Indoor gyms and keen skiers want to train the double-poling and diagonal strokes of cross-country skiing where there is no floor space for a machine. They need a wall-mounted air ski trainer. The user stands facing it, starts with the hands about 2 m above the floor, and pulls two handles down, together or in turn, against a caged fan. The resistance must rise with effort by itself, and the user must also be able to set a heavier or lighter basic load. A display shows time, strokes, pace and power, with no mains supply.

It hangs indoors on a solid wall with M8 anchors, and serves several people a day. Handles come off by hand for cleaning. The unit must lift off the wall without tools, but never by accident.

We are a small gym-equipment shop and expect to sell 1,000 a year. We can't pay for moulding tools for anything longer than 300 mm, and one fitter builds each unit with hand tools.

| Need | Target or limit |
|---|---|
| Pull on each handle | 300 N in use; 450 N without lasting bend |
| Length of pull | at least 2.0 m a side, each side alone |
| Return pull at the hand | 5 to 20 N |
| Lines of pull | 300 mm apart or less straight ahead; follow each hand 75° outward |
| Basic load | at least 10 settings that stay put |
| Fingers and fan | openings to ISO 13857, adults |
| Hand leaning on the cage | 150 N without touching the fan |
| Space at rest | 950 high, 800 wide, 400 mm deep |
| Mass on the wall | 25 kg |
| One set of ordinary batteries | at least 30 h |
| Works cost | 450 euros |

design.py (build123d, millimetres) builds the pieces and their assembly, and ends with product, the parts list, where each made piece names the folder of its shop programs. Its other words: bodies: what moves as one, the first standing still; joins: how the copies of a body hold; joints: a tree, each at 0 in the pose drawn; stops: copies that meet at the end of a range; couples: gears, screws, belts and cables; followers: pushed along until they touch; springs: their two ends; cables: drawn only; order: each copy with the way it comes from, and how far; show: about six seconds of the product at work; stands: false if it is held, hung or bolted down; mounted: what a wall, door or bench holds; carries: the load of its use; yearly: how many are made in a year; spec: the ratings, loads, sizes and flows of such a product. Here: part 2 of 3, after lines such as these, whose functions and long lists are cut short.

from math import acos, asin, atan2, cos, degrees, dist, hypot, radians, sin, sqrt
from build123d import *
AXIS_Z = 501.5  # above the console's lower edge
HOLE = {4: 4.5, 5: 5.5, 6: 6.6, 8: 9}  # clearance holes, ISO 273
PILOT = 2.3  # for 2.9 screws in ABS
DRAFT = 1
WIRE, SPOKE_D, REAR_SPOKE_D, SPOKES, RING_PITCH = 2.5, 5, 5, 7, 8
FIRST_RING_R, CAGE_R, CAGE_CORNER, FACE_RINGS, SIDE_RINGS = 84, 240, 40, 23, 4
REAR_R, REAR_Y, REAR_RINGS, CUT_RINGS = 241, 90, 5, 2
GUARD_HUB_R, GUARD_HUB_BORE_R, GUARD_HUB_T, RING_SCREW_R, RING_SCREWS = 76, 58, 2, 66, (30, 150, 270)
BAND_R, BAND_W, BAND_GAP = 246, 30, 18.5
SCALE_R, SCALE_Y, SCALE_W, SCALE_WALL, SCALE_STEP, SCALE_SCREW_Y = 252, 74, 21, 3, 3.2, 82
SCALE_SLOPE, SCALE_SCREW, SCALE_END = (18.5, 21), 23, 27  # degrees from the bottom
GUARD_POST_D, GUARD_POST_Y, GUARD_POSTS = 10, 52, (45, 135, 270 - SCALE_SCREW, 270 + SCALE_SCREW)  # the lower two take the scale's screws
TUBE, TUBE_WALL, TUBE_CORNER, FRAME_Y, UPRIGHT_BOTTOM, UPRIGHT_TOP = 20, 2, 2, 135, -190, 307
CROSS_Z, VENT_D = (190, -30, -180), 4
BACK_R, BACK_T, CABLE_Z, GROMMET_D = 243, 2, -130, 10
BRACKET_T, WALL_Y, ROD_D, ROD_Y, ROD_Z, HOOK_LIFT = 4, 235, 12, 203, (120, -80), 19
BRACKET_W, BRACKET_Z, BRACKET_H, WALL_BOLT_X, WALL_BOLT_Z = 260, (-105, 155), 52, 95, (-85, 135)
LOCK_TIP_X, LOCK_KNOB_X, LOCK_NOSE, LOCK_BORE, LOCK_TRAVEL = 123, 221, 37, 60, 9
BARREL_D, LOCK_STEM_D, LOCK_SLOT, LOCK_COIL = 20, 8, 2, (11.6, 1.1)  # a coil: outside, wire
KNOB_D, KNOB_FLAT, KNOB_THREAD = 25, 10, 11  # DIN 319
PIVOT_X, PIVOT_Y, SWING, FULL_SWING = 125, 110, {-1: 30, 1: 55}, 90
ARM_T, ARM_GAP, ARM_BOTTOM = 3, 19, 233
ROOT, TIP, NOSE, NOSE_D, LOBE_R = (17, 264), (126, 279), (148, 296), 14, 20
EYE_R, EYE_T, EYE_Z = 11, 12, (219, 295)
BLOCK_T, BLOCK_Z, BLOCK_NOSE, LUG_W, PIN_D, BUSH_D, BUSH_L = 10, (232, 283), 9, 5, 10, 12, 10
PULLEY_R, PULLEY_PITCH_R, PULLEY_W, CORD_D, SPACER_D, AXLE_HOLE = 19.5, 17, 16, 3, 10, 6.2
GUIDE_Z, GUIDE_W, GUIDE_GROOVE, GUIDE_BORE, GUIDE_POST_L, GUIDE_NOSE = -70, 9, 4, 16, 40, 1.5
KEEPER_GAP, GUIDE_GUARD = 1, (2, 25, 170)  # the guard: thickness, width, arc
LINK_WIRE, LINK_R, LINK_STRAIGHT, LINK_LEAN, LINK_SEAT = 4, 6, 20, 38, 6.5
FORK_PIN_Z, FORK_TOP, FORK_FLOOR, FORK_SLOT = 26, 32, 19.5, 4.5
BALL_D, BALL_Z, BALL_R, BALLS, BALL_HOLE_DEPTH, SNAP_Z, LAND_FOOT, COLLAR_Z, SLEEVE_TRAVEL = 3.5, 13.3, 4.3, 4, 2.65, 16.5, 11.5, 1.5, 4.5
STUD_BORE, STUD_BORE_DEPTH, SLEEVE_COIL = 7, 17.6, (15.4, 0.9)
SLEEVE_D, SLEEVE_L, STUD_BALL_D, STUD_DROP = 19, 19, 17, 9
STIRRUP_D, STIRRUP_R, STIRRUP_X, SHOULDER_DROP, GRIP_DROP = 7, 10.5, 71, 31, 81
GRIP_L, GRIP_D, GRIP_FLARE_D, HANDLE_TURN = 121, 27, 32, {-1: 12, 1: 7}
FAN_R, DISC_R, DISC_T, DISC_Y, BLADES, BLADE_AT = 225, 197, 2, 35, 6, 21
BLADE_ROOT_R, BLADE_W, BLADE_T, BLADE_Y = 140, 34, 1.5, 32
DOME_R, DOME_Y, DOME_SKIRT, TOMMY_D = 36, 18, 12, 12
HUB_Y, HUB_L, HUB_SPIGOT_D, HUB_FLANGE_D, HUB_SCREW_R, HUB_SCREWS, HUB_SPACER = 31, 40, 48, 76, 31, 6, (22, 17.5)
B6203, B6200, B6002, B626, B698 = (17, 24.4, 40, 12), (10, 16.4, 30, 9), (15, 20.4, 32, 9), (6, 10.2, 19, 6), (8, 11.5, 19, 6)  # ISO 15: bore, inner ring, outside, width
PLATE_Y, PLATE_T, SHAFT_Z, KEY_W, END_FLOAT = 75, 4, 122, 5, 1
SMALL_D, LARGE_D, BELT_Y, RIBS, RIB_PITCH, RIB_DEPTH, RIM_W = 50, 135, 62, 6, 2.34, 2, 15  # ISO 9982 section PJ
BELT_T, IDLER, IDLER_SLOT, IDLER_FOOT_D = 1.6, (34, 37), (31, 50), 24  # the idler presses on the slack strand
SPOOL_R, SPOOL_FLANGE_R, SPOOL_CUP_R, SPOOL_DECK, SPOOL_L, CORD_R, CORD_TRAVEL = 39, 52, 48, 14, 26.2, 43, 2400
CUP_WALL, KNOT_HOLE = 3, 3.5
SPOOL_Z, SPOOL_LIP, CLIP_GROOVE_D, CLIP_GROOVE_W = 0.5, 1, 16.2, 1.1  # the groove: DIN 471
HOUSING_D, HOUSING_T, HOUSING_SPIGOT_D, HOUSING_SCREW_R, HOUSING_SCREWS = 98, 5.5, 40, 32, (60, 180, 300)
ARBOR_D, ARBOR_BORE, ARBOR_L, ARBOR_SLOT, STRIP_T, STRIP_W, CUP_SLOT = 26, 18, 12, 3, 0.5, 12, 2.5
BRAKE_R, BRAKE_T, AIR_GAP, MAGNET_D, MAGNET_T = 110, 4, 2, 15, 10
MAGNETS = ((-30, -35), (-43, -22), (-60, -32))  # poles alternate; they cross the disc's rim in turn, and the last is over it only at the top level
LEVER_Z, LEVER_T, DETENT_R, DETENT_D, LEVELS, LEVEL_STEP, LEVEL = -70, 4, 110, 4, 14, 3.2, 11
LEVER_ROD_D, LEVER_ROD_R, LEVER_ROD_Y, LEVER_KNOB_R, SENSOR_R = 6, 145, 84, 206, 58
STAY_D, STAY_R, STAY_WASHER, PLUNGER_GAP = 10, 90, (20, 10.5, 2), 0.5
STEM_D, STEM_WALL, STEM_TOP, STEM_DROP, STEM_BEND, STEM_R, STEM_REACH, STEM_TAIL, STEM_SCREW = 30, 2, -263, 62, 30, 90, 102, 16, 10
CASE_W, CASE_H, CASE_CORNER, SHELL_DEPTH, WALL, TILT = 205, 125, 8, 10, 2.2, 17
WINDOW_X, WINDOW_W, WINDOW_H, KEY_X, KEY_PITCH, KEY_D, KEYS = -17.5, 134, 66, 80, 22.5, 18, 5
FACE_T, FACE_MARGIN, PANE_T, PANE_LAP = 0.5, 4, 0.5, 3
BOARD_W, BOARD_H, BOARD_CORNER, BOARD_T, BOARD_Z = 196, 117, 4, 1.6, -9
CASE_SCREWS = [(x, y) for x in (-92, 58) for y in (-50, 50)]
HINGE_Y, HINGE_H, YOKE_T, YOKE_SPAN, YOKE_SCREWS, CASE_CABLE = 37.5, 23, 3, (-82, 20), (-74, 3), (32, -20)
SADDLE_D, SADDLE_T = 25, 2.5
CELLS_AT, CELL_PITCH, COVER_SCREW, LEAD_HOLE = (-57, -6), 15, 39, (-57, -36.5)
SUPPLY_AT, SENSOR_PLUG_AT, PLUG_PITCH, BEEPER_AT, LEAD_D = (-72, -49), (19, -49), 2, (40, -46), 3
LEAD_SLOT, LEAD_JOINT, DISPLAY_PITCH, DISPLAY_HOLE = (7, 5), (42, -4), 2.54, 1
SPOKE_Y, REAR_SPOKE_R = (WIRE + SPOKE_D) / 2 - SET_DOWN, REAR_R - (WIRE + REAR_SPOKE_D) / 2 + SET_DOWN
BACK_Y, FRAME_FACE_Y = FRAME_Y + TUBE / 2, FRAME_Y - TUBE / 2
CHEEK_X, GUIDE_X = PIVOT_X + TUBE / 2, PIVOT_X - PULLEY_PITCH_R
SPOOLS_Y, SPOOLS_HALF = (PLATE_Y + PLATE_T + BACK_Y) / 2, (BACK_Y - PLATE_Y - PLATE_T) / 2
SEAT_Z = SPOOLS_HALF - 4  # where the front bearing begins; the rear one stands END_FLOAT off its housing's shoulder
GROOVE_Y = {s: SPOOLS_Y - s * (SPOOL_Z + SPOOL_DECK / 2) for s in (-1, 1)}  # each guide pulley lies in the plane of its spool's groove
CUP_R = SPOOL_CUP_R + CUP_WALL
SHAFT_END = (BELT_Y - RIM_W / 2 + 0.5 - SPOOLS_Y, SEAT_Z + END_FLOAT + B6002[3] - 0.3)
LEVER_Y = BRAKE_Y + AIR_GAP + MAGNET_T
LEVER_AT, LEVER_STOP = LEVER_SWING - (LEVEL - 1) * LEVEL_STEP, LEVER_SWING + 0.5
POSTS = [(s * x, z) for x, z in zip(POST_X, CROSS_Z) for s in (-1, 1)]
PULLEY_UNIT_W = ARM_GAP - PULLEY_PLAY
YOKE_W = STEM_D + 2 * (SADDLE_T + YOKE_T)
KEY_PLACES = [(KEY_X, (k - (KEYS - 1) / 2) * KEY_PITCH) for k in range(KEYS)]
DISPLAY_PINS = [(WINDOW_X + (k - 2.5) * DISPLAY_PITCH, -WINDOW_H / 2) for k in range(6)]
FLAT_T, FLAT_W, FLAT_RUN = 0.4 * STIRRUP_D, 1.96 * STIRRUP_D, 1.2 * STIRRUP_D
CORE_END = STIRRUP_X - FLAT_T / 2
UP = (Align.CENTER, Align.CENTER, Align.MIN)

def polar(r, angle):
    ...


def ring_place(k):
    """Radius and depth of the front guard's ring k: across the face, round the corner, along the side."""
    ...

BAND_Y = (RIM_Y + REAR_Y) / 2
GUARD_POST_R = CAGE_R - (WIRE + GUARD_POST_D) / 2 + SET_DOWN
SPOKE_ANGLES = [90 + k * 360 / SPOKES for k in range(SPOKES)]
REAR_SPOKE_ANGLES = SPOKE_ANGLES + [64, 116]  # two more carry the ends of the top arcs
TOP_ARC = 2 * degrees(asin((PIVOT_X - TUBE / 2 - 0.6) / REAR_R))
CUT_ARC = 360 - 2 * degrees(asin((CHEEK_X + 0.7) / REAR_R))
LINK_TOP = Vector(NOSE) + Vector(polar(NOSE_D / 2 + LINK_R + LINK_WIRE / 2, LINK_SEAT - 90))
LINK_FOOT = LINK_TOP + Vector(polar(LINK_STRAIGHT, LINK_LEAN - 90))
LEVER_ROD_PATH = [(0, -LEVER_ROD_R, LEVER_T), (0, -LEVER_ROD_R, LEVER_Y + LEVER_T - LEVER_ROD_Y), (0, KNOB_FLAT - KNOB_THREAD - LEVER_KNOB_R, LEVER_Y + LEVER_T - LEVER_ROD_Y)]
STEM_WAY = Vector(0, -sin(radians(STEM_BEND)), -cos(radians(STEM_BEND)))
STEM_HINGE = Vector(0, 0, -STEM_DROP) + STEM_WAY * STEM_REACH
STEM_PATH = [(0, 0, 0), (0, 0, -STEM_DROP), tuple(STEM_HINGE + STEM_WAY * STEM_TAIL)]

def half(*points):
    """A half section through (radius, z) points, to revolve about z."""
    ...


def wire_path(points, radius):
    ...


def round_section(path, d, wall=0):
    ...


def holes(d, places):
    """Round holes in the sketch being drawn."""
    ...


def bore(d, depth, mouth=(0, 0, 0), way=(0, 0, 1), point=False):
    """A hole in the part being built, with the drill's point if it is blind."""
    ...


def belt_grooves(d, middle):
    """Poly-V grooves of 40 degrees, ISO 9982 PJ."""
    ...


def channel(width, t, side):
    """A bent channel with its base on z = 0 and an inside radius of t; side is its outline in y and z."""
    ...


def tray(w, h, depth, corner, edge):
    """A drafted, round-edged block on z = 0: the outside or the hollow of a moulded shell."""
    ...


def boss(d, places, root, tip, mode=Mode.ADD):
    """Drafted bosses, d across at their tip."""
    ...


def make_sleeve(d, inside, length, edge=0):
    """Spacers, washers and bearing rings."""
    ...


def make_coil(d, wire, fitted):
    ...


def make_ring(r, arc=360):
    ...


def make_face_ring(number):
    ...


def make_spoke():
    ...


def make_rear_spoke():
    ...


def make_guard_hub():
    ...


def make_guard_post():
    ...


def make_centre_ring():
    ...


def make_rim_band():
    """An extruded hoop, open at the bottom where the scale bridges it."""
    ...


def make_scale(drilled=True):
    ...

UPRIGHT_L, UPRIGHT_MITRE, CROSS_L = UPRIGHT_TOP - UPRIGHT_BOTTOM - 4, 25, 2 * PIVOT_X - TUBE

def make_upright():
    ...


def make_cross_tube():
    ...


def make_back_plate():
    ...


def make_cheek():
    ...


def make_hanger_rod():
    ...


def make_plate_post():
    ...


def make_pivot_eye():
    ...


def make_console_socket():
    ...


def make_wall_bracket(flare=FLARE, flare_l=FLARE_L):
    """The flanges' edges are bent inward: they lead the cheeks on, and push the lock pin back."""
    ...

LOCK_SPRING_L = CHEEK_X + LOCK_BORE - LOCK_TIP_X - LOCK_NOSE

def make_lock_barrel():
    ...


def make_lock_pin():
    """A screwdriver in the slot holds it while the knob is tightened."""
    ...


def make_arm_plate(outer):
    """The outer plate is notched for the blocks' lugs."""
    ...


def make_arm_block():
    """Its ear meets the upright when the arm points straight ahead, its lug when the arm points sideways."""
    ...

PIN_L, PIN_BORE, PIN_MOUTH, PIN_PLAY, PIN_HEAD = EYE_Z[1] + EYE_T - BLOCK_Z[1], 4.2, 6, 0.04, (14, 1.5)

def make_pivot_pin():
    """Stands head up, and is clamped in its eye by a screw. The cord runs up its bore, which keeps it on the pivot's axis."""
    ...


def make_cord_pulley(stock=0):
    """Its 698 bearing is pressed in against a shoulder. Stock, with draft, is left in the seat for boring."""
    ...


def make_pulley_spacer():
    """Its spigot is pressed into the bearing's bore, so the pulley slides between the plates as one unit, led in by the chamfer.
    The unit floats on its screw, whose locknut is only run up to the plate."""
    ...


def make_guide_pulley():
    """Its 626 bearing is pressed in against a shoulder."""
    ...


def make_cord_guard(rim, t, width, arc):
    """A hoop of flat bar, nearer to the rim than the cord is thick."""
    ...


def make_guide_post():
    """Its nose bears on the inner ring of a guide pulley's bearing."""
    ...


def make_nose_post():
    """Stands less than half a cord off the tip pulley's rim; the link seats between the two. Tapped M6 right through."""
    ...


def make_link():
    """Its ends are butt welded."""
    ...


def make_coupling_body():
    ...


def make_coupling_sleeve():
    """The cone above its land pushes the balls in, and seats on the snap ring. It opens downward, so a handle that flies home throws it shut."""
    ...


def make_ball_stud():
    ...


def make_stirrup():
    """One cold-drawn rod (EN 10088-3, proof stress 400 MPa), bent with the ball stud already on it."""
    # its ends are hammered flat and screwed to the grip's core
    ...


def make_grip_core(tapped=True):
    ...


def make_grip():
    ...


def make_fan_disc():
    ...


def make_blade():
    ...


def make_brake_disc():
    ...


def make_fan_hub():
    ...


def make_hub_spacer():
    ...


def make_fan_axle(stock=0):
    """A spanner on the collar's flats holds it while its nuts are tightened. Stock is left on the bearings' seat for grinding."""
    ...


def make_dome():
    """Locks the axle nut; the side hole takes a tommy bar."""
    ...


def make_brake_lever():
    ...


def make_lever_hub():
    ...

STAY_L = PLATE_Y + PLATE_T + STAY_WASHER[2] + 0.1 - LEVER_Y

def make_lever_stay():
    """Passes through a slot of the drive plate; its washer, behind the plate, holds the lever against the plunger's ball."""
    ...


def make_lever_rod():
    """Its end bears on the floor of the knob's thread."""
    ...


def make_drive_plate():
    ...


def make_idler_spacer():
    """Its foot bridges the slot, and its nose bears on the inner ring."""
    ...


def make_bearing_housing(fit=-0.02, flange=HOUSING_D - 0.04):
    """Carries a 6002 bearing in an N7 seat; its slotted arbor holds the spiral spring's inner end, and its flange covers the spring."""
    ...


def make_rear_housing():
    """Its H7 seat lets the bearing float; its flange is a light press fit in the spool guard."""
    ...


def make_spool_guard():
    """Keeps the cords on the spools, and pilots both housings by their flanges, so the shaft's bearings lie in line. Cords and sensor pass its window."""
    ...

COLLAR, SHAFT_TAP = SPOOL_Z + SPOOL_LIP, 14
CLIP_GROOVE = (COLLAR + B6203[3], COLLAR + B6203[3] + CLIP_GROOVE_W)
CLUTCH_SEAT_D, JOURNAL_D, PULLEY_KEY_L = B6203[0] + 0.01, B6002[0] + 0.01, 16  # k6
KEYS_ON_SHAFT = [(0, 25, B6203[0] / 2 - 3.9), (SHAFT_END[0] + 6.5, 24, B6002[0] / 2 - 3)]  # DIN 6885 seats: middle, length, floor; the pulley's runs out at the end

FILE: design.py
def make_drive_shaft(stock=0):
    """Stock is left on the bearings' seats for grinding."""
    clutch, journal, (front, rear) = CLUTCH_SEAT_D / 2 + stock, JOURNAL_D / 2 + stock, SHAFT_END
    (near, far), root = CLIP_GROOVE, CLIP_GROOVE_D / 2
    steps = [(11, COLLAR), (clutch, COLLAR), (clutch, near), (root, near), (root, far), (clutch, far), (clutch, far + 2), (8.4, far + 2.4)]
    shoulder, end = lambda z: [(8.4, z), (journal, z)], SEAT_Z + B6002[3] - 0.3
    with BuildPart() as part:
        revolve(half((0, front), (7, front), (7.49, front + 0.5), (7.49, -end - 0.3), (journal, -end), *shoulder(-SEAT_Z)[::-1], *[(r, -z) for r, z in steps[::-1]],
                     *steps, *shoulder(SEAT_Z + END_FLOAT), (journal, rear - 0.5), (7, rear), (0, rear)))
        for z, length, floor in KEYS_ON_SHAFT:
            with BuildSketch(Plane.YZ.offset(floor)):
                with Locations((0, z)):
                    SlotOverall(length, KEY_W, rotation=90)
            extrude(amount=10, mode=Mode.SUBTRACT)
        bore(6, SHAFT_TAP, (0, 0, front))
        bore(6, SHAFT_TAP, (0, 0, rear), (0, 0, -1))
    return part.part

PULLEY_HUB, MAGNET_POCKET = SPOOLS_Y - SEAT_Z - B6002[3] - 1 - BELT_Y, (8.1, 3)
KEYWAY_W, KEYWAY_R, LIGHTENING_D, LIGHTENING = KEY_W + 0.05, 9.8, 24, [polar(40, 30 + 60 * k) for k in range(6)]


def make_large_pulley():
    r, w = LARGE_D / 2, RIM_W / 2
    with BuildPart() as part:
        revolve(half((7.5, -w), (r, -w), (r, w), (15, w), (15, PULLEY_HUB - 0.5), (14.5, PULLEY_HUB), (7.5, PULLEY_HUB)))
        belt_grooves(LARGE_D, 0)
        Box(KEYWAY_R, KEYWAY_W, 40, align=(Align.MIN, Align.CENTER, Align.CENTER), mode=Mode.SUBTRACT)
        for x, y in LIGHTENING:
            bore(LIGHTENING_D, RIM_W, (x, y, -w))
        bore(*MAGNET_POCKET, (0, SENSOR_R, w), (0, 0, -1))
    return part.part


CLUTCH_KEYWAY = (18, 9.7)  # its floor in the outer and in the inner ring
SPOOL_GROOVE = [(SPOOL_FLANGE_R, 1.8), (SPOOL_R, 2.2), (SPOOL_R, SPOOL_DECK - 2.2), (SPOOL_FLANGE_R, SPOOL_DECK - 1.8)]
CLUTCH_SEAT_R, BARREL_BORE_R, KEY_RELIEF = B6203[2] / 2 - 0.04, SPOOL_R - 3, 7


def make_spool(stock=0):
    """Its one-way bearing is pressed in, either way up, over a moulded key and against a shoulder. Stock, with draft, is left in the seat for milling."""
    seat, deck, lip, barrel = CLUTCH_SEAT_R, SPOOL_DECK, SPOOL_LIP, BARREL_BORE_R
    with BuildPart() as part:
        revolve(half((seat + 0.7, 0), (SPOOL_FLANGE_R, 0), *SPOOL_GROOVE, (SPOOL_FLANGE_R, deck), (CUP_R, deck), (CUP_R - 0.2, SPOOL_L), (SPOOL_CUP_R + 0.3, SPOOL_L), (SPOOL_CUP_R + 0.1, deck),
                     (barrel + 0.1, deck), (barrel - 0.1, 3.3), (barrel - 0.9, 2.5), (23.8, 2.5), (23, 3.3), (22.8, deck), (17.5, deck), (17.5, deck - lip),
                     (seat - 2 * stock, deck - lip), (seat - stock, lip + stock / 0.7)))
        with BuildSketch():  # room for the cutter beside the key
            Circle(seat + 0.6)
            Rectangle(2 * seat, 2 * KEY_RELIEF, align=(Align.MIN, Align.CENTER), mode=Mode.INTERSECT)
        extrude(amount=deck - lip, taper=DRAFT, mode=Mode.SUBTRACT)
        with Locations((CLUTCH_KEYWAY[0] + 0.1, 0, lip)):
            Box(3, KEY_W, B6203[3], align=(Align.MIN, Align.CENTER, Align.MIN))
        with BuildSketch(Plane.XY.offset(2.5)):
            with PolarLocations(29.5, 8, 22.5):
                Rectangle(16, 2)
        extrude(amount=deck - 2.5, taper=DRAFT)
        with BuildSketch(Plane.XY.offset(deck)):  # the spring's outer end hooks through here
            with Locations((CUP_R - 1, 0)):
                Rectangle(8, CUP_SLOT)
        extrude(amount=SPOOL_L, taper=-0.5, mode=Mode.SUBTRACT)
        bore(KNOT_HOLE, 5, (0, barrel - 1, deck / 2), (0, 1, 0))  # the cord's knot lies behind the barrel's wall, and ends the pull
    return part.part


# ---------------------------------------------------------------- console
def make_console_tube():
    path = wire_path(STEM_PATH, STEM_R)
    with BuildPart() as part:
        sweep(round_section(path, STEM_D, STEM_WALL), path)
        bore(HOLE[5], 2 * STEM_D, (-STEM_D, 0, -STEM_SCREW), (1, 0, 0))
        bore(AXLE_HOLE, 2 * STEM_D, STEM_HINGE - Vector(STEM_D, 0, 0), (1, 0, 0))
    return part.part


def make_console_yoke():
    low, high = YOKE_SPAN
    with BuildSketch(Plane.YZ) as flange:
        Polygon((low, 0), (high, 0), (high, HINGE_H), (13, HINGE_H + 13), (-13, HINGE_H + 13), (-36, 15), (low, 15), align=None)
        fillet(flange.vertices().group_by(Axis.Y)[-1], 8)
        holes(AXLE_HOLE, [(0, HINGE_H)])
    with BuildPart() as part:
        add(channel(YOKE_W, YOKE_T, flange.sketch))
        for y in YOKE_SCREWS:
            bore(HOLE[5], YOKE_T, (0, y, 0))
    return part.part


def shell_hollow():
    return tray(CASE_W - 2 * WALL, CASE_H - 2 * WALL, SHELL_DEPTH - WALL, CASE_CORNER - WALL, 1)


def make_front_shell():
    """Its rim lies on z = 0."""
    board = SHELL_DEPTH + BOARD_Z
    with BuildPart() as part:
        add(tray(CASE_W, CASE_H, SHELL_DEPTH, CASE_CORNER, 2.5))
        add(shell_hollow(), mode=Mode.SUBTRACT)
        with BuildSketch():  # lip
            RectangleRounded(CASE_W - 2 * WALL + 2, CASE_H - 2 * WALL + 2, CASE_CORNER - WALL + 1)
            RectangleRounded(CASE_W - 2 * WALL, CASE_H - 2 * WALL, CASE_CORNER - WALL, mode=Mode.SUBTRACT)
        extrude(amount=-1.5)
        with BuildSketch(Plane.XY.offset(SHELL_DEPTH)):  # sunk face
            RectangleRounded(CASE_W - 2 * FACE_MARGIN, CASE_H - 2 * FACE_MARGIN, CASE_CORNER - FACE_MARGIN)
        extrude(amount=-FACE_T, mode=Mode.SUBTRACT)
        with BuildSketch(Plane.XY.offset(SHELL_DEPTH - FACE_T)):  # rebate for the pane
            with Locations((WINDOW_X, 0)):
                RectangleRounded(WINDOW_W + 2 * PANE_LAP + 0.4, WINDOW_H + 2 * PANE_LAP + 0.4, 2)
        extrude(amount=-PANE_T, mode=Mode.SUBTRACT)
        with BuildSketch():
            with Locations((WINDOW_X, 0)):
                RectangleRounded(WINDOW_W, WINDOW_H, 1.5)
            with Locations(*KEY_PLACES):
                Circle(KEY_D / 2 + 0.4)
        extrude(amount=SHELL_DEPTH, mode=Mode.SUBTRACT)
        boss(6, CASE_SCREWS, SHELL_DEPTH - WALL, board)
        for x, y in CASE_SCREWS:
            bore(PILOT, 7.3, (x, y, board))
    return part.part


def make_pane():
    """Clear, with an adhesive border: it seals the display's window."""
    with BuildPart() as part:
        with BuildSketch():
            RectangleRounded(WINDOW_W + 2 * PANE_LAP, WINDOW_H + 2 * PANE_LAP, 2)
        extrude(amount=PANE_T)
    return part.part


def turned_over(places):
    return [(-x, y) for x, y in places]


COVER_SCREWS = [(CELLS_AT[0], CELLS_AT[1] + s * (COVER_SCREW + 2)) for s in (-1, 1)]
SOUND_HOLES = [BEEPER_AT, *[tuple(Vector(BEEPER_AT) + Vector(polar(4.5, a)))[:2] for a in range(0, 360, 60)]]
YOKE_PLACES = [(0, HINGE_Y + y) for y in YOKE_SCREWS]
BOARD_SEAT = BOARD_T - BOARD_Z - SHELL_DEPTH


def make_back_shell():
    """Its rim lies on z = 0, turned over."""
    floor = SHELL_DEPTH - WALL
    with BuildPart() as part:
        add(tray(CASE_W, CASE_H, SHELL_DEPTH, CASE_CORNER, 2.5))
        add(shell_hollow(), mode=Mode.SUBTRACT)
        with BuildSketch():  # rebate for the lip
            RectangleRounded(CASE_W - 2 * WALL + 2.3, CASE_H - 2 * WALL + 2.3, CASE_CORNER - WALL + 1.15)
        extrude(amount=1.7, mode=Mode.SUBTRACT)
        with BuildSketch(Plane.XY.offset(floor)):  # rib under the keys
            with Locations((-KEY_X, 0)):
                Rectangle(1.3, KEYS * KEY_PITCH - 10)
        extrude(amount=BOARD_SEAT - floor, taper=DRAFT)
        boss(9.6, turned_over(CASE_SCREWS), floor, BOARD_SEAT)
        boss(6.2, turned_over(CASE_SCREWS), SHELL_DEPTH, BOARD_SEAT + 1.4, Mode.SUBTRACT)
        boss(12, YOKE_PLACES, floor, SHELL_DEPTH - 7)
        boss(8, turned_over(COVER_SCREWS), floor, SHELL_DEPTH - 5.5)
        for d, places in ((3.2, CASE_SCREWS), (6, YOKE_PLACES), (4, COVER_SCREWS), (GROMMET_D, [CASE_CABLE]), (2.5, SOUND_HOLES)):
            for x, y in turned_over(places):
                bore(d, SHELL_DEPTH, (x, y, 0))
        with BuildSketch():  # the cell holder's plug passes here
            with Locations(*turned_over([LEAD_HOLE])):
                RectangleRounded(*LEAD_SLOT, 0.5)
        extrude(amount=SHELL_DEPTH, mode=Mode.SUBTRACT)
    return part.part


COVER = (70, 70, 19.5)


def cover_hollow():
    return tray(COVER[0] - 4, COVER[1] - 4, COVER[2] - 2, 3, 1)


def make_cell_cover():
    with BuildPart() as part:
        add(tray(*COVER, 5, 3))
        with BuildSketch():
            SlotCenterToCenter(2 * (COVER_SCREW + 2), 11, rotation=90)
            holes(3.2, [(0, s * (COVER_SCREW + 2)) for s in (-1, 1)])
        extrude(amount=2.2)
        add(cover_hollow(), mode=Mode.SUBTRACT)
    return part.part


KEYPAD, SWITCH_H = (26, KEYS * KEY_PITCH + 3, -BOARD_Z - WALL), 5.05


def keypad_hollow():
    return tray(KEYPAD[0] - 3.6, KEYPAD[1] - 3.6, KEYPAD[2] - 1, 2, 0.5)


def make_keypad():
    """Stands on the board; each key's stub lies over a switch."""
    keys = [(0, y) for x, y in KEY_PLACES]
    with BuildPart() as part:
        add(tray(*KEYPAD, 3.8, 0.5))
        add(keypad_hollow(), mode=Mode.SUBTRACT)
        boss(KEY_D, keys, KEYPAD[2], 0.4 - BOARD_Z)
        fillet(part.edges().group_by(Axis.Z)[-1], 0.8)
        boss(5, keys, KEYPAD[2] - 1, SWITCH_H + 0.2)
    return part.part

def make_board():
    with BuildPart() as part:
        with BuildSketch():
            RectangleRounded(BOARD_W, BOARD_H, BOARD_CORNER)
            holes(3.2, CASE_SCREWS)
            holes(DISPLAY_HOLE, DISPLAY_PINS)
        extrude(amount=BOARD_T)
    return part.part

# ---------------------------------------------------------------- bought parts
def make_screw(d, length, head_d, head_h, drive, domed=True):
    with BuildPart() as part:
        Cylinder(head_d / 2, head_h, align=UP)
        if domed:
            fillet(part.edges().group_by(Axis.Z)[-1], 0.8 * head_h)
        with BuildSketch(Plane.XY.offset(head_h)):
            RegularPolygon(drive / 2, 6, major_radius=False)
        extrude(amount=-0.6 * head_h, mode=Mode.SUBTRACT)
        Cylinder(d / 2, length, align=(Align.CENTER, Align.CENTER, Align.MAX))
    return part.part


def make_button_screw(d, length):
    return make_screw(d, length, {4: 7.6, 5: 9.5, 6: 10.5}[d], 0.55 * d, d - 2 + 0.5 * (d == 4))


def make_set_screw(d, length):
    with BuildPart() as part:
        add(Pos(0, 0, -length) * make_sleeve(d, 0, length))
        with BuildSketch():
            RegularPolygon(d / 4, 6, major_radius=False)
        extrude(amount=-d / 2, mode=Mode.SUBTRACT)
    return part.part


def make_tapping_screw():
    return make_screw(2.9, 9.5, 5.5, 2.4, 1.8)


def make_nut(d, flats, height, collar=0):
    with BuildPart() as part:
        with BuildSketch():
            RegularPolygon(flats / 2, 6, major_radius=False)
        extrude(amount=height)
        Cylinder(0.46 * flats, height + collar, align=UP)
        bore(d, height + collar)
    return part.part


def make_wall_bolt():
    with BuildPart() as part:
        with BuildSketch():
            RegularPolygon(6.5, 6, major_radius=False)
        extrude(amount=5.3)
        Cylinder(4, 50, align=(Align.CENTER, Align.CENTER, Align.MAX))
    return part.part


def make_shoulder_screw():
    with BuildPart() as part:
        add(make_screw(8, 38, 16, 7, 5, domed=False))
        Cylinder(4.99, 25, align=(Align.CENTER, Align.CENTER, Align.MAX))
    return part.part


def make_insert(d, length):
    with BuildPart() as part:
        add(Pos(0, 0, -length) * make_sleeve(d + 1, d, length))
    return part.part


def make_saddle_washer():
    """Its origin is the axis of the tube that it sits on."""
    with BuildPart() as part:
        add(make_sleeve(SADDLE_D, 6.4, STEM_D / 2 + SADDLE_T))
        Cylinder(STEM_D / 2, STEM_D, rotation=(0, 90, 0), mode=Mode.SUBTRACT)
    return part.part


def make_cable_clip():
    with BuildPart() as part:
        Box(13, 13, 6, align=UP)
        bore(LEAD_D, 13, (0, -6.5, 3), (0, 1, 0))
    return part.part


def make_inner_ring(size):
    return make_sleeve(size[1], size[0], size[3])


def make_outer_ring(size):
    return make_sleeve(size[2], size[1] + 0.4, size[3], 0.3)


def make_clutch_ring(outer):
    keyway = (CLUTCH_KEYWAY[0], B6203[2]) if outer else (0, CLUTCH_KEYWAY[1])
    with BuildPart() as part:
        add(make_outer_ring(B6203) if outer else make_inner_ring(B6203))
        with Locations((0, 0, B6203[3] / 2)):
            Torus(B6203[1] / 2 + 1, 2.5 if outer else 2.6, mode=Mode.ADD if outer else Mode.SUBTRACT)
        with Locations((keyway[0], 0, 0)):
            Box(keyway[1] - keyway[0], KEY_W, B6203[3], align=(Align.MIN, Align.CENTER, Align.MIN), mode=Mode.SUBTRACT)
    return part.part


def make_key(length, square=False):
    with BuildPart() as part:
        with BuildSketch(Plane.YZ):
            (Rectangle if square else SlotOverall)(length, KEY_W, rotation=90)
        extrude(amount=KEY_W)
    return part.part


def make_spiral_spring():
    """Wound clockwise from a tail in the arbor's slot to a hook through the spool's cup. Of its 18.6 turns, 6 are preload and 8.9 the whole cord; a 1.7 m pull works it from 940 to 1230 MPa."""
    # its coils are drawn as half circles that run into each other
    first = ARBOR_D / 2 + 0.35
    radii = [first, first, first + 0.7, first + 0.7, first + 1.4, 20, 27] + [34.2 + 0.275 * k for k in range(50)]
    crossings = [r * (-1) ** k for k, r in enumerate(radii)]
    with BuildPart() as part:
        with BuildSketch():
            with BuildLine():
                for off in (-STRIP_T / 2, STRIP_T / 2):
                    for a, b in zip(crossings, crossings[1:]):
                        CenterArc(((a + b) / 2, 0), abs(a - b) / 2 + off, 0 if a > 0 else 180, -180)
                for x in (crossings[0], crossings[-1]):
                    Line((x - STRIP_T / 2, 0), (x + STRIP_T / 2, 0))
            make_face()
            hook = CUP_R + 0.1
            for x0, y0, x1, y1 in ((9.5, -ARBOR_SLOT / 2, first, STRIP_T - ARBOR_SLOT / 2), (radii[-1] - 0.1, CUP_SLOT / 2 - STRIP_T, hook, CUP_SLOT / 2), (hook, CUP_SLOT / 2 - STRIP_T, hook + STRIP_T, 6)):
                Polygon((x0, y0), (x1, y0), (x1, y1), (x0, y1), align=None)
        extrude(amount=STRIP_W)
    return part.part


def make_belt():
    # its ribs are left off
    with BuildPart() as part:
        for back, mode in ((BELT_T, Mode.ADD), (0, Mode.SUBTRACT)):
            wheels = [(Vector(), SMALL_D / 2 + back), (Vector(IDLER), back - BELT_T - B6200[2] / 2), (Vector(0, SHAFT_Z), LARGE_D / 2 + back)]
            strands = list(zip(wheels, wheels[1:] + wheels[:1]))
            normals = [degrees(atan2(b.Y - a.Y, b.X - a.X) - acos((r - q) / (b - a).length)) for (a, r), (b, q) in strands]
            with BuildSketch():
                with BuildLine():
                    for k, ((a, r), (b, q)) in enumerate(strands):
                        CenterArc(a, abs(r), normals[k - 1] + 180 * (r < 0), (normals[k] - normals[k - 1]) % 360 - 360 * (r < 0))
                        Line(a + Vector(polar(r, normals[k])), b + Vector(polar(q, normals[k])))
                make_face()
            extrude(amount=RIBS * RIB_PITCH / 2, both=True, mode=mode)
    return part.part


def make_bush():
    with BuildPart() as part:
        add(make_sleeve(BUSH_D + 0.04, PIN_D + 0.06, BUSH_L - 1))
        add(Pos(0, 0, -1) * make_sleeve(18, PIN_D + 0.06, 1))
    return part.part


def make_knob():
    with BuildPart() as part:
        with Locations((0, 0, KNOB_FLAT)):
            Sphere(KNOB_D / 2)
        split(bisect_by=Plane.XY)
        bore(6, KNOB_THREAD)
    return part.part


def make_ball(d):
    with BuildPart() as part:
        Sphere(d / 2)
    return part.part


def make_plunger():
    with BuildPart() as part:
        Cylinder(5, 23, align=UP)
        bore(6.1, 8)
    return part.part


def make_spring_pin(d, length):
    # as it sits, squeezed in its hole and without its slit
    return make_sleeve(d + 0.04, 0.6 * d, length, 0.15)


def make_snap_ring():
    with BuildPart() as part:
        Torus(6, 0.5, major_angle=340)
    return part.part


def make_circlip():
    with BuildPart() as part:
        with BuildSketch():
            with Locations((-0.4, 0)):
                Circle(10)
            with Locations(polar(10, 17), polar(10, -17)):
                Circle(1.9)
            holes(CLIP_GROOVE_D, [(0, 0)])
            holes(1.7, [polar(10, 17), polar(10, -17)])
            Rectangle(15, 1.8, align=(Align.MIN, Align.CENTER), mode=Mode.SUBTRACT)
        extrude(amount=1)
    return part.part


def make_tube_plug():
    # its ribs are left off
    with BuildPart() as part:
        add(make_sleeve(STEM_D - 2, 18, 1.5))
        add(Pos(0, 0, -8) * make_sleeve(STEM_D - 2 * STEM_WALL + 0.04, 18, 8))
    return part.part


def make_grommet(panel):
    r = GROMMET_D / 2
    with BuildPart() as part:
        revolve(half((LEAD_D / 2, -1.5), (r, -1.5), (r + 0.8, 0), (r, 0), (r, panel), (r + 2, panel), (r + 2, panel + 1.5), (LEAD_D / 2, panel + 1.5)))
    return part.part


DISPLAY = (WINDOW_W + 8, WINDOW_H + 8, -BOARD_Z - WALL - 0.2)
CELL_L, CELL_Z = 50.3, 8.8
CELL_PLACES = [(k - 1.5) * CELL_PITCH for k in range(4)]


def make_display():
    """It lies on the board; its own pins pass through and are soldered behind."""
    with BuildPart() as part:
        Box(*DISPLAY, align=UP)
        with Locations(*[(x - WINDOW_X, y, -BOARD_T - 1) for x, y in DISPLAY_PINS]):
            Cylinder(0.3, BOARD_T + 1, align=UP)
    return part.part


SOCKET_BODY, PLUG_BODY, PLUG_NOSE = (14, 8, 6.5), (8, 7, 5.5), (7, 5.6, 4)


def make_lead_socket():
    # its contacts are left off
    with BuildPart() as part:
        Box(*SOCKET_BODY, align=(Align.MIN, Align.CENTER, Align.CENTER))
        Box(PLUG_NOSE[0], PLUG_NOSE[1] - 0.04, PLUG_NOSE[2] - 0.04, align=(Align.MIN, Align.CENTER, Align.CENTER), mode=Mode.SUBTRACT)
    return part.part


def make_lead_plug():
    # its contacts and latch are left off
    with BuildPart() as part:
        Box(*PLUG_BODY, align=(Align.MAX, Align.CENTER, Align.CENTER))
        Box(*PLUG_NOSE, align=(Align.MIN, Align.CENTER, Align.CENTER))
    return part.part


def make_cell_holder():
    with BuildPart() as part:
        Box(63, 57, CELL_Z + 2.4, align=UP)
        for x in CELL_PLACES:
            bore(14.6, CELL_L, (x, -CELL_L / 2, CELL_Z), (0, 1, 0))
    return part.part


def make_cell():
    with BuildPart() as part:
        Cylinder(7.15, CELL_L - 1.2, align=UP)
        Cylinder(2.55, CELL_L, align=UP)
    return part.part


# ---------------------------------------------------------------- places
def at(x, y, z):
    return Vector(x, y, AXIS_Z + z)


def front(x, y, z):
    """A place whose z axis points at the user."""
    return Pos(at(x, y, z)) * Rot(90, 0, 0)


def back(x, y, z):
    """A place whose z axis points at the wall."""
    return Pos(at(x, y, z)) * Rot(-90, 0, 0)


def across(x, y, z, way=1):
    """A place whose z axis points to the right, or to the left."""
    return Plane(at(x, y, z), x_dir=(0, way, 0), z_dir=(way, 0, 0)).location


def lift(z):
    return Pos(0, 0, z)


def spin(angle):
    return Rot(0, 0, angle)


def spot(place, *xyz):
    return (place * Pos(*xyz)).position


def way(place, *xyz):
    return spot(place, *xyz) - place.position


FLIP = Rot(180, 0, 0)
SIDES = {-1: "left", 1: "right"}
ARM = {s: Pos(at(s * PIVOT_X, PIVOT_Y, 0)) * spin(s * SWING[s] - 90) for s in SIDES}
COUPLING = {s: ARM[s] * Pos(LINK_FOOT.X, 0, LINK_FOOT.Y - LINK_R + LINK_WIRE - FORK_PIN_Z) for s in SIDES}
HANDLE = {s: Pos(COUPLING[s].position) * lift(-STUD_DROP) * spin(HANDLE_TURN[s]) for s in SIDES}
SPOOL = {-1: back(0, SPOOLS_Y + SPOOL_Z, SHAFT_Z), 1: front(0, SPOOLS_Y - SPOOL_Z, SHAFT_Z)}
SPIRAL = {s: front(0, SPOOLS_Y - s * (SPOOL_Z + SPOOL_DECK + 0.5 + STRIP_W / 2) + STRIP_W / 2, SHAFT_Z) for s in SIDES}
HOUSINGS = [back(0, PLATE_Y + PLATE_T, SHAFT_Z), front(0, BACK_Y, SHAFT_Z)]
HOUSING_HOLES = [place * Pos(*polar(HOUSING_SCREW_R, a), -t) * FLIP for place, t in zip(HOUSINGS, (PLATE_T, BACK_T)) for a in HOUSING_SCREWS]
SHAFT = back(0, SPOOLS_Y, SHAFT_Z)
SHAFT_BEARINGS = [SHAFT * lift(z) for z in (-SEAT_Z - B6002[3], SEAT_Z + END_FLOAT)]
SHAFT_ENDS = [front(0, BELT_Y - RIM_W / 2, SHAFT_Z), SHAFT_BEARINGS[1] * lift(B6002[3])]
IDLER_AT = front(IDLER[0], BELT_Y, IDLER[1])
HUB = back(0, HUB_Y, 0)
FAN = front(0, DISC_Y + DISC_T, 0) * spin(BLADE_AT)
LEVER = front(0, LEVER_Y + LEVER_T, LEVER_Z) * spin(LEVER_AT)
STAY = LEVER * Pos(0, -STAY_R, LEVER_T) * FLIP
DETENT = back(0, LEVER_Y + LEVER_T, LEVER_Z - DETENT_R)
STEM = Pos(at(0, BACK_Y + BACK_T + STEM_D / 2, STEM_TOP))
CONSOLE = STEM * Pos(STEM_HINGE) * Rot(90 - TILT, 0, 0) * Pos(0, -HINGE_Y, 2 * SHELL_DEPTH + HINGE_H)


def behind(x, y, depth=2 * SHELL_DEPTH):
    """A place on the console's back, with z pointing out of it."""
    return CONSOLE * Pos(x, y, -depth) * Rot(0, 180, 0)


def arm_axle(s, place):
    """The middle of an axle across an arm; z points to the arm's inner side."""
    return ARM[s] * Pos(place[0], 0, place[1]) * Rot(s * 90, 0, 0)


ARM_AXLES = [arm_axle(s, place) for s in SIDES for place in (ROOT, TIP)]
GUIDES = [front(s * GUIDE_X, GROOVE_Y[s], GUIDE_Z) for s in SIDES]
PULLEYS = ARM_AXLES + GUIDES
LEAD_PLUG = CONSOLE * Pos(*LEAD_JOINT, -2 * SHELL_DEPTH - SOCKET_BODY[2] / 2)
HINGE = STEM * Pos(STEM_HINGE) * Rot(0, 90, 0)
SCALE_SCREWS = [Plane(spot(front(0, SCALE_SCREW_Y, 0), *polar(BAND_R + 2.6, a), 0), z_dir=way(front(0, 0, 0), *polar(1, a), 0)).location for a in (-90 - SCALE_SCREW, SCALE_SCREW - 90)]

if __name__ == "__main__":
    face_ring = lambda number: front(0, ring_place(number - 1)[1], 0) * make_face_ring(number)
    cut_ring_y = [REAR_Y + (REAR_RINGS + k) * RING_PITCH for k in range(CUT_RINGS)]
    plate_seat = {1: ARM_GAP / 2 + ARM_T, -1: -ARM_GAP / 2}
    m5x12, m6x12, m6_nut, m8_nut = make_button_screw(5, 12), make_button_screw(6, 12), make_nut(6, 10, 5.2, 1.8), make_nut(8, 13, 4)
    assembly = Compound(children=[
        *[Pos(at(s * PIVOT_X, FRAME_Y, UPRIGHT_BOTTOM)) * make_upright() for s in SIDES],  # Upright
        *[Pos(at(-CROSS_L / 2, FRAME_Y, z)) * Rot(0, 90, 0) * make_cross_tube() for z in CROSS_Z],  # Cross tube
        front(0, BACK_Y + BACK_T, 0) * make_back_plate(),  # Back plate-1
        *[across(x, 0, 0) * make_cheek() for x in (-CHEEK_X, CHEEK_X - BRACKET_T)],  # Cheek
        *[across(-CHEEK_X, ROD_Y, z) * make_hanger_rod() for z in ROD_Z],  # Hanger rod
        across(CHEEK_X, ROD_Y, 0) * make_lock_barrel(),  # Lock barrel-1
        *[front(x, FRAME_FACE_Y, z) * make_plate_post() for x, z in POSTS],  # Plate post
        *[Pos(at(s * PIVOT_X, PIVOT_Y, z)) * make_pivot_eye() for s in SIDES for z in EYE_Z],  # Pivot eye
        STEM * make_console_socket(),  # Console socket-1
        *[front(0, BACK_Y + BACK_T, 0) * Pos(polar(REAR_SPOKE_R, a)) * make_rear_spoke() for a in REAR_SPOKE_ANGLES],  # Rear spoke
        *[front(0, REAR_Y + k * RING_PITCH, 0) * spin(SPOKE_ANGLES[3]) * make_ring(REAR_R) for k in range(REAR_RINGS)],  # Rear ring
        *[front(0, y, 0) * spin(-90 - CUT_ARC / 2) * make_ring(REAR_R, CUT_ARC) for y in cut_ring_y],  # Cut ring
        *[front(0, y, 0) * spin(90 - TOP_ARC / 2) * make_ring(REAR_R, TOP_ARC) for y in cut_ring_y],  # Top arc
        front(0, WALL_Y, 0) * make_wall_bracket(),  # Wall bracket-1
        *[front(s * WALL_BOLT_X, WALL_Y - BRACKET_T, z) * make_sleeve(16, 8.4, 1.6) for s in SIDES for z in WALL_BOLT_Z],  # Wall washer
        *[front(s * WALL_BOLT_X, WALL_Y - BRACKET_T - 1.6, z) * make_wall_bolt() for s in SIDES for z in WALL_BOLT_Z],  # Wall bolt
        across(LOCK_TIP_X, ROD_Y, 0) * make_lock_pin(),  # Lock pin-1
        across(LOCK_TIP_X + LOCK_NOSE, ROD_Y, 0) * make_coil(*LOCK_COIL, LOCK_SPRING_L),  # Lock spring-1
        across(LOCK_KNOB_X, ROD_Y, 0) * make_knob(),  # Knob-1

        *[back(0, 0, 0) * spin(-a) * make_spoke() for a in SPOKE_ANGLES],  # Spoke
        face_ring(1),  # Face ring 1-1
        face_ring(2),  # Face ring 2-1
        face_ring(3),  # Face ring 3-1
        face_ring(4),  # Face ring 4-1
        face_ring(5),  # Face ring 5-1
        face_ring(6),  # Face ring 6-1
        face_ring(7),  # Face ring 7-1
        face_ring(8),  # Face ring 8-1
        face_ring(9),  # Face ring 9-1
        face_ring(10),  # Face ring 10-1
        face_ring(11),  # Face ring 11-1
        face_ring(12),  # Face ring 12-1
        face_ring(13),  # Face ring 13-1
        face_ring(14),  # Face ring 14-1
        face_ring(15),  # Face ring 15-1
        face_ring(16),  # Face ring 16-1
        face_ring(17),  # Face ring 17-1
        face_ring(18),  # Face ring 18-1
        face_ring(19),  # Face ring 19-1
        face_ring(20),  # Face ring 20-1
        face_ring(21),  # Face ring 21-1
        face_ring(22),  # Face ring 22-1
        face_ring(23),  # Face ring 23-1
        *[front(0, ring_place(FACE_RINGS + k)[1], 0) * make_ring(CAGE_R) for k in range(SIDE_RINGS)],  # Side ring
        front(0, SPOKE_Y + SPOKE_D / 2 + GUARD_HUB_T, 0) * make_guard_hub(),  # Guard hub-1

        *[back(0, GUARD_POST_Y, 0) * spin(-a) * Pos(GUARD_POST_R, 0) * make_guard_post() for a in GUARD_POSTS],  # Guard post
        *[back(0, BACK_Y + BACK_T, 0) * Pos(polar(GUARD_POST_R, -a)) * m5x12 for a in GUARD_POSTS],  # Guard screw
        front(0, 0, 0) * make_centre_ring(),  # Centre ring-1

        *[back(0, SPOKE_Y + SPOKE_D / 2 + GUARD_HUB_T, 0) * Pos(polar(RING_SCREW_R, -a)) * make_tapping_screw() for a in RING_SCREWS],  # Ring screw
        front(0, BAND_Y, 0) * make_rim_band(),  # Rim band-1
        front(0, SCALE_Y, 0) * make_scale(),  # Scale-1
        *[place * make_button_screw(4, 16) for place in SCALE_SCREWS],  # Scale screw

        front(0, PLATE_Y + PLATE_T, 0) * make_drive_plate(),  # Drive plate-1
        HOUSINGS[1] * make_spool_guard(),  # Spool guard-1
        *[front(x, PLATE_Y, z) * m6x12 for x, z in POSTS],  # Plate screw
        HOUSINGS[0] * make_bearing_housing(),  # Bearing housing-1
        HOUSINGS[1] * make_rear_housing(),  # Rear housing-1
        *[place * make_sleeve(9, 4.3, 0.8) for place in HOUSING_HOLES[:3]],  # Housing washer
        *[place * make_sleeve(12, 4.3, 1.6) for place in HOUSING_HOLES[3:]],  # Rear housing washer
        *[place * lift(0.8) * make_button_screw(4, 10) for place in HOUSING_HOLES[:3]],  # Front housing screw
        *[place * lift(1.6) * make_button_screw(4, 8) for place in HOUSING_HOLES[3:]],  # Rear housing screw
        *[place * make_outer_ring(B6002) for place in SHAFT_BEARINGS],  # Shaft bearing outer
        *[place * make_inner_ring(B6002) for place in SHAFT_BEARINGS],  # Shaft bearing inner
        SHAFT * make_drive_shaft(),  # Drive shaft-1
        SHAFT * Pos(KEYS_ON_SHAFT[0][2], 0, KEYS_ON_SHAFT[0][0]) * make_key(KEYS_ON_SHAFT[0][1]),  # Clutch key-1
        SHAFT * Pos(KEYS_ON_SHAFT[1][2], 0, SHAFT_END[0] + PULLEY_KEY_L / 2) * make_key(PULLEY_KEY_L, square=True),  # Pulley key-1
        *[SPOOL[s] * lift(SPOOL_LIP) * make_clutch_ring(outer=False) for s in SIDES],  # Clutch inner
        *[SPOOL[s] * lift(SPOOL_LIP) * make_clutch_ring(outer=True) for s in SIDES],  # Clutch outer
        *[SPOOL[s] * lift(SPOOL_LIP + B6203[3]) * make_circlip() for s in SIDES],  # Circlip
        *[SPOOL[s] * make_spool() for s in SIDES],  # Spool
        *[SPOOL[s] * lift(2.3) * make_sleeve(2 * (SPOOL_R + 3 * CORD_D), 2 * SPOOL_R, SPOOL_DECK - 4.6) for s in SIDES],  # Wound cord
        *[SPIRAL[s] * make_spiral_spring() for s in SIDES],  # Spiral spring
        back(0, BELT_Y + PULLEY_HUB, SHAFT_Z) * make_sleeve(21, 15.1, 1),  # Shim-1
        back(0, BELT_Y, SHAFT_Z) * make_large_pulley(),  # Large pulley-1
        *[place * make_sleeve(18, 6.4, 1.6) for place in SHAFT_ENDS],  # Shaft washer
        *[place * lift(1.6) * m6x12 for place in SHAFT_ENDS],  # Shaft screw
        front(0, BELT_Y + RIM_W / 2, SHAFT_Z - SENSOR_R) * make_sleeve(8, 0, 3, 0.2),  # Sensor magnet-1
        back(0, PLATE_Y - 3, SHAFT_Z - SENSOR_R) * make_sleeve(8, 0, 25),  # Reed sensor-1
        *[back(0, PLATE_Y + PLATE_T, z) * m8_nut for z in (SHAFT_Z - SENSOR_R, LEVER_Z)],  # Jam nut
        front(0, BELT_Y, 0) * make_belt(),  # Belt-1
        *[IDLER_AT * lift(z) * make_outer_ring(B6200) for z in (-B6200[3], 0)],  # Idler bearing outer
        *[IDLER_AT * lift(z) * make_inner_ring(B6200) for z in (-B6200[3], 0)],  # Idler bearing inner
        IDLER_AT * lift(BELT_Y - PLATE_Y) * make_idler_spacer(),  # Idler spacer-1
        IDLER_AT * lift(B6200[3]) * make_screw(10, 40, 16, 10, 8, domed=False),  # Idler screw-1
        back(IDLER[0], PLATE_Y + PLATE_T, IDLER[1]) * make_sleeve(20, 10.5, 2),  # Idler washer-1
        back(IDLER[0], PLATE_Y + PLATE_T + 2, IDLER[1]) * make_nut(10, 16, 8.4, 3),  # Idler nut-1

        HUB * make_fan_axle(),  # Fan axle-1
        *[place * make_sleeve(24, 13, 2.5) for place in (HUB * FLIP, back(0, PLATE_Y + PLATE_T, 0))],  # Axle washer
        HUB * FLIP * lift(2.5) * make_nut(12, 18, 6),  # Hub nut-1
        back(0, PLATE_Y + PLATE_T + 2.5, 0) * make_nut(12, 18, 10.8, 3.6),  # Axle nut-1
        HUB * spin(-BLADE_AT) * make_fan_hub(),  # Fan hub-1
        *[HUB * lift(z) * make_outer_ring(B6203) for z in (0, HUB_L - B6203[3])],  # Fan bearing outer
        *[HUB * lift(z) * make_inner_ring(B6203) for z in (0, HUB_L - B6203[3])],  # Fan bearing inner
        HUB * lift(B6203[3]) * make_hub_spacer(),  # Hub spacer-1
        FAN * lift(-BRAKE_T) * make_brake_disc(),  # Brake disc-1
        FAN * make_fan_disc(),  # Fan disc-1
        *[FAN * spin(k * 360 / BLADES) * Pos(BLADE_ROOT_R, BLADE_T / 2, DISC_Y + DISC_T - BLADE_Y) * Rot(90, 0, 0) * make_blade() for k in range(BLADES)],  # Blade
        *[FAN * Pos(*polar(HUB_SCREW_R, k * 360 / HUB_SCREWS), DISC_T) * m5x12 for k in range(HUB_SCREWS)],  # Hub screw
        front(0, DOME_Y, 0) * make_dome(),  # Dome-1

        LEVER * make_brake_lever(),  # Brake lever-1
        LEVER * FLIP * make_lever_hub(),  # Lever hub-1
        LEVER * make_lever_rod(),  # Lever rod-1
        STAY * make_lever_stay(),  # Lever stay-1
        STAY * lift(STAY_L - STAY_WASHER[2]) * make_sleeve(*STAY_WASHER),  # Stay slider-1
        STAY * lift(STAY_L) * make_sleeve(18, 6.4, 1.6),  # Stay washer-1
        STAY * lift(STAY_L + 1.6) * m6x12,  # Stay screw-1
        LEVER * Pos(0, KNOB_FLAT - LEVER_KNOB_R, LEVER_ROD_PATH[2][2]) * Rot(90, 0, 0) * make_knob(),  # Knob-2
        *[LEVER * Pos(x, y, LEVER_T) * make_sleeve(MAGNET_D, 0, MAGNET_T, 0.2) for x, y in MAGNETS],  # Brake magnet
        front(0, PLATE_Y - 25, LEVER_Z) * make_shoulder_screw(),  # Lever bolt-1
        DETENT * lift(PLUNGER_GAP) * make_plunger(),  # Plunger-1
        DETENT * lift(sqrt(9 - DETENT_D ** 2 / 4)) * make_ball(6),  # Plunger ball-1
        front(0, PLATE_Y, LEVER_Z - DETENT_R) * make_nut(10, 16, 5),  # Plunger nut-1

        *[ARM[s] * Rot(90, 0, 0) * lift(plate_seat[s] - ARM_T) * make_arm_plate(outer=False) for s in SIDES],  # Inner arm plate
        *[ARM[s] * Rot(90, 0, 0) * lift(plate_seat[-s] - ARM_T) * make_arm_plate(outer=True) for s in SIDES],  # Outer arm plate
        *[ARM[s] * (lift(z) if s < 0 else lift(z + BLOCK_T) * FLIP) * make_arm_block() for s in SIDES for z in BLOCK_Z],  # Arm block
        *[Pos(at(s * PIVOT_X, PIVOT_Y, z)) * make_pivot_pin() for s in SIDES for z in (EYE_Z[0], BLOCK_Z[1])],  # Pivot pin
        *[front(s * PIVOT_X, PIVOT_Y, z + EYE_T / 2) * lift((PIN_D - PIN_PLAY) / 2 + 8) * make_button_screw(5, 8) for s in SIDES for z in EYE_Z],  # Pivot screw
        *[ARM[s] * place * make_bush() for s in SIDES for place in (lift(BLOCK_Z[0]), lift(BLOCK_Z[1] + BLOCK_T) * FLIP)],  # Bush
        *[place * make_cord_pulley() for place in ARM_AXLES],  # Cord pulley
        *[place * make_guide_pulley() for place in GUIDES],  # Guide pulley
        *[place * lift(-B698[3] / 2) * make_outer_ring(B698) for place in ARM_AXLES],  # Pulley bearing outer
        *[place * lift(-B698[3] / 2) * make_inner_ring(B698) for place in ARM_AXLES],  # Pulley bearing inner
        *[place * lift(-B626[3] / 2) * make_outer_ring(B626) for place in GUIDES],  # Guide bearing outer
        *[place * lift(-B626[3] / 2) * make_inner_ring(B626) for place in GUIDES],  # Guide bearing inner
        *[place * side * lift(-PULLEY_UNIT_W / 2) * make_pulley_spacer() for place in ARM_AXLES for side in (Pos(), FLIP)],  # Pulley spacer
        *[arm_axle(s, NOSE) * lift(-ARM_GAP / 2) * make_nose_post() for s in SIDES],  # Nose post
        *[arm_axle(s, NOSE) * side * lift(ARM_GAP / 2 + ARM_T) * m6x12 for s in SIDES for side in (Pos(), FLIP)],  # Nose screw
        *[place * lift(ARM_GAP / 2 + ARM_T) * make_button_screw(6, 35) for place in ARM_AXLES],  # Arm screw
        *[place * FLIP * lift(ARM_GAP / 2 + ARM_T) * m6_nut for place in ARM_AXLES],  # Arm nut
        *[place * lift(-B626[3] / 2 - GUIDE_POST_L) * make_guide_post() for place in GUIDES],  # Guide post
        *[front(s * GUIDE_X, FRAME_FACE_Y, GUIDE_Z) * spin(270 + 15 * s - GUIDE_GUARD[2] / 2) * make_cord_guard(PULLEY_R, *GUIDE_GUARD) for s in SIDES],  # Guide guard
        *[place * lift(B626[3] / 2) * make_screw(6, 16, 10, 6, 5, domed=False) for place in GUIDES],  # Guide screw

        *[ARM[s] * Rot(90, 0, 0) * Pos((LINK_TOP + LINK_FOOT) / 2) * spin(LINK_LEAN - 90) * make_link() for s in SIDES],  # Link
        *[COUPLING[s] * make_coupling_body() for s in SIDES],  # Coupling body
        *[COUPLING[s] * Pos(0, 6, FORK_PIN_Z) * Rot(90, 0, 0) * make_spring_pin(4, 12) for s in SIDES],  # Fork pin
        *[COUPLING[s] * Pos(*polar(BALL_R, k * 360 / BALLS), BALL_Z) * make_ball(BALL_D) for s in SIDES for k in range(BALLS)],  # Lock ball
        *[COUPLING[s] * lift(SNAP_Z) * make_snap_ring() for s in SIDES],  # Snap ring
        *[COUPLING[s] * make_coupling_sleeve() for s in SIDES],  # Coupling sleeve
        *[COUPLING[s] * lift(COLLAR_Z) * make_coil(*SLEEVE_COIL, LAND_FOOT - COLLAR_Z) for s in SIDES],  # Sleeve spring
        *[HANDLE[s] * spin(90) * make_ball_stud() for s in SIDES],  # Ball stud
        *[HANDLE[s] * make_stirrup() for s in SIDES],  # Stirrup
        *[HANDLE[s] * Rot(-90, 0, 0) * lift(STIRRUP_D / 2 + 5) * make_set_screw(4, 5) for s in SIDES],  # Stud screw
        *[HANDLE[s] * lift(-GRIP_DROP) * Rot(0, a, 0) * lift(CORE_END + FLAT_T) * make_button_screw(5, 16) for s in SIDES for a in (90, -90)],  # Grip screw
        *[HANDLE[s] * lift(-GRIP_DROP) * Rot(0, 90, 0) * make_grip_core() for s in SIDES],  # Grip core
        *[HANDLE[s] * lift(-GRIP_DROP) * Rot(0, 90, 0) * make_grip() for s in SIDES],  # Grip

        STEM * make_console_tube(),  # Console tube-1
        STEM * Plane(STEM_PATH[-1], z_dir=STEM_WAY).location * make_tube_plug(),  # Tube plug-1
        *[STEM * lift(-STEM_SCREW) * Rot(0, s * 90, 0) * lift(STEM_D / 2) * make_button_screw(5, 8) for s in SIDES],  # Tube screw
        back(0, BACK_Y, CABLE_Z) * make_grommet(BACK_T),  # Plate grommet-1
        front(0, FRAME_FACE_Y, CROSS_Z[1]) * make_cable_clip(),  # Cable clip-1
        behind(0, HINGE_Y) * make_console_yoke(),  # Console yoke-1
        *[STEM * Plane(STEM_HINGE, x_dir=STEM_WAY, z_dir=(s, 0, 0)).location * make_saddle_washer() for s in SIDES],  # Saddle washer

        HINGE * lift(YOKE_W / 2) * make_button_screw(6, 50),  # Hinge bolt-1
        HINGE * FLIP * lift(YOKE_W / 2) * m6_nut,  # Hinge nut-1
        *[behind(x, y) * make_insert(5, 6) for x, y in YOKE_PLACES],  # Yoke insert
        *[behind(x, y) * make_insert(3, 4) for x, y in COVER_SCREWS],  # Cover insert
        *[behind(x, y) * lift(YOKE_T) * make_button_screw(5, 8) for x, y in YOKE_PLACES],  # Yoke screw

        CONSOLE * lift(-SHELL_DEPTH) * make_front_shell(),  # Front shell-1
        CONSOLE * Pos(WINDOW_X, 0, -FACE_T - PANE_T) * make_pane(),  # Pane-1
        behind(0, 0, SHELL_DEPTH) * make_back_shell(),  # Back shell-1
        CONSOLE * lift(BOARD_Z - BOARD_T) * make_board(),  # Board-1
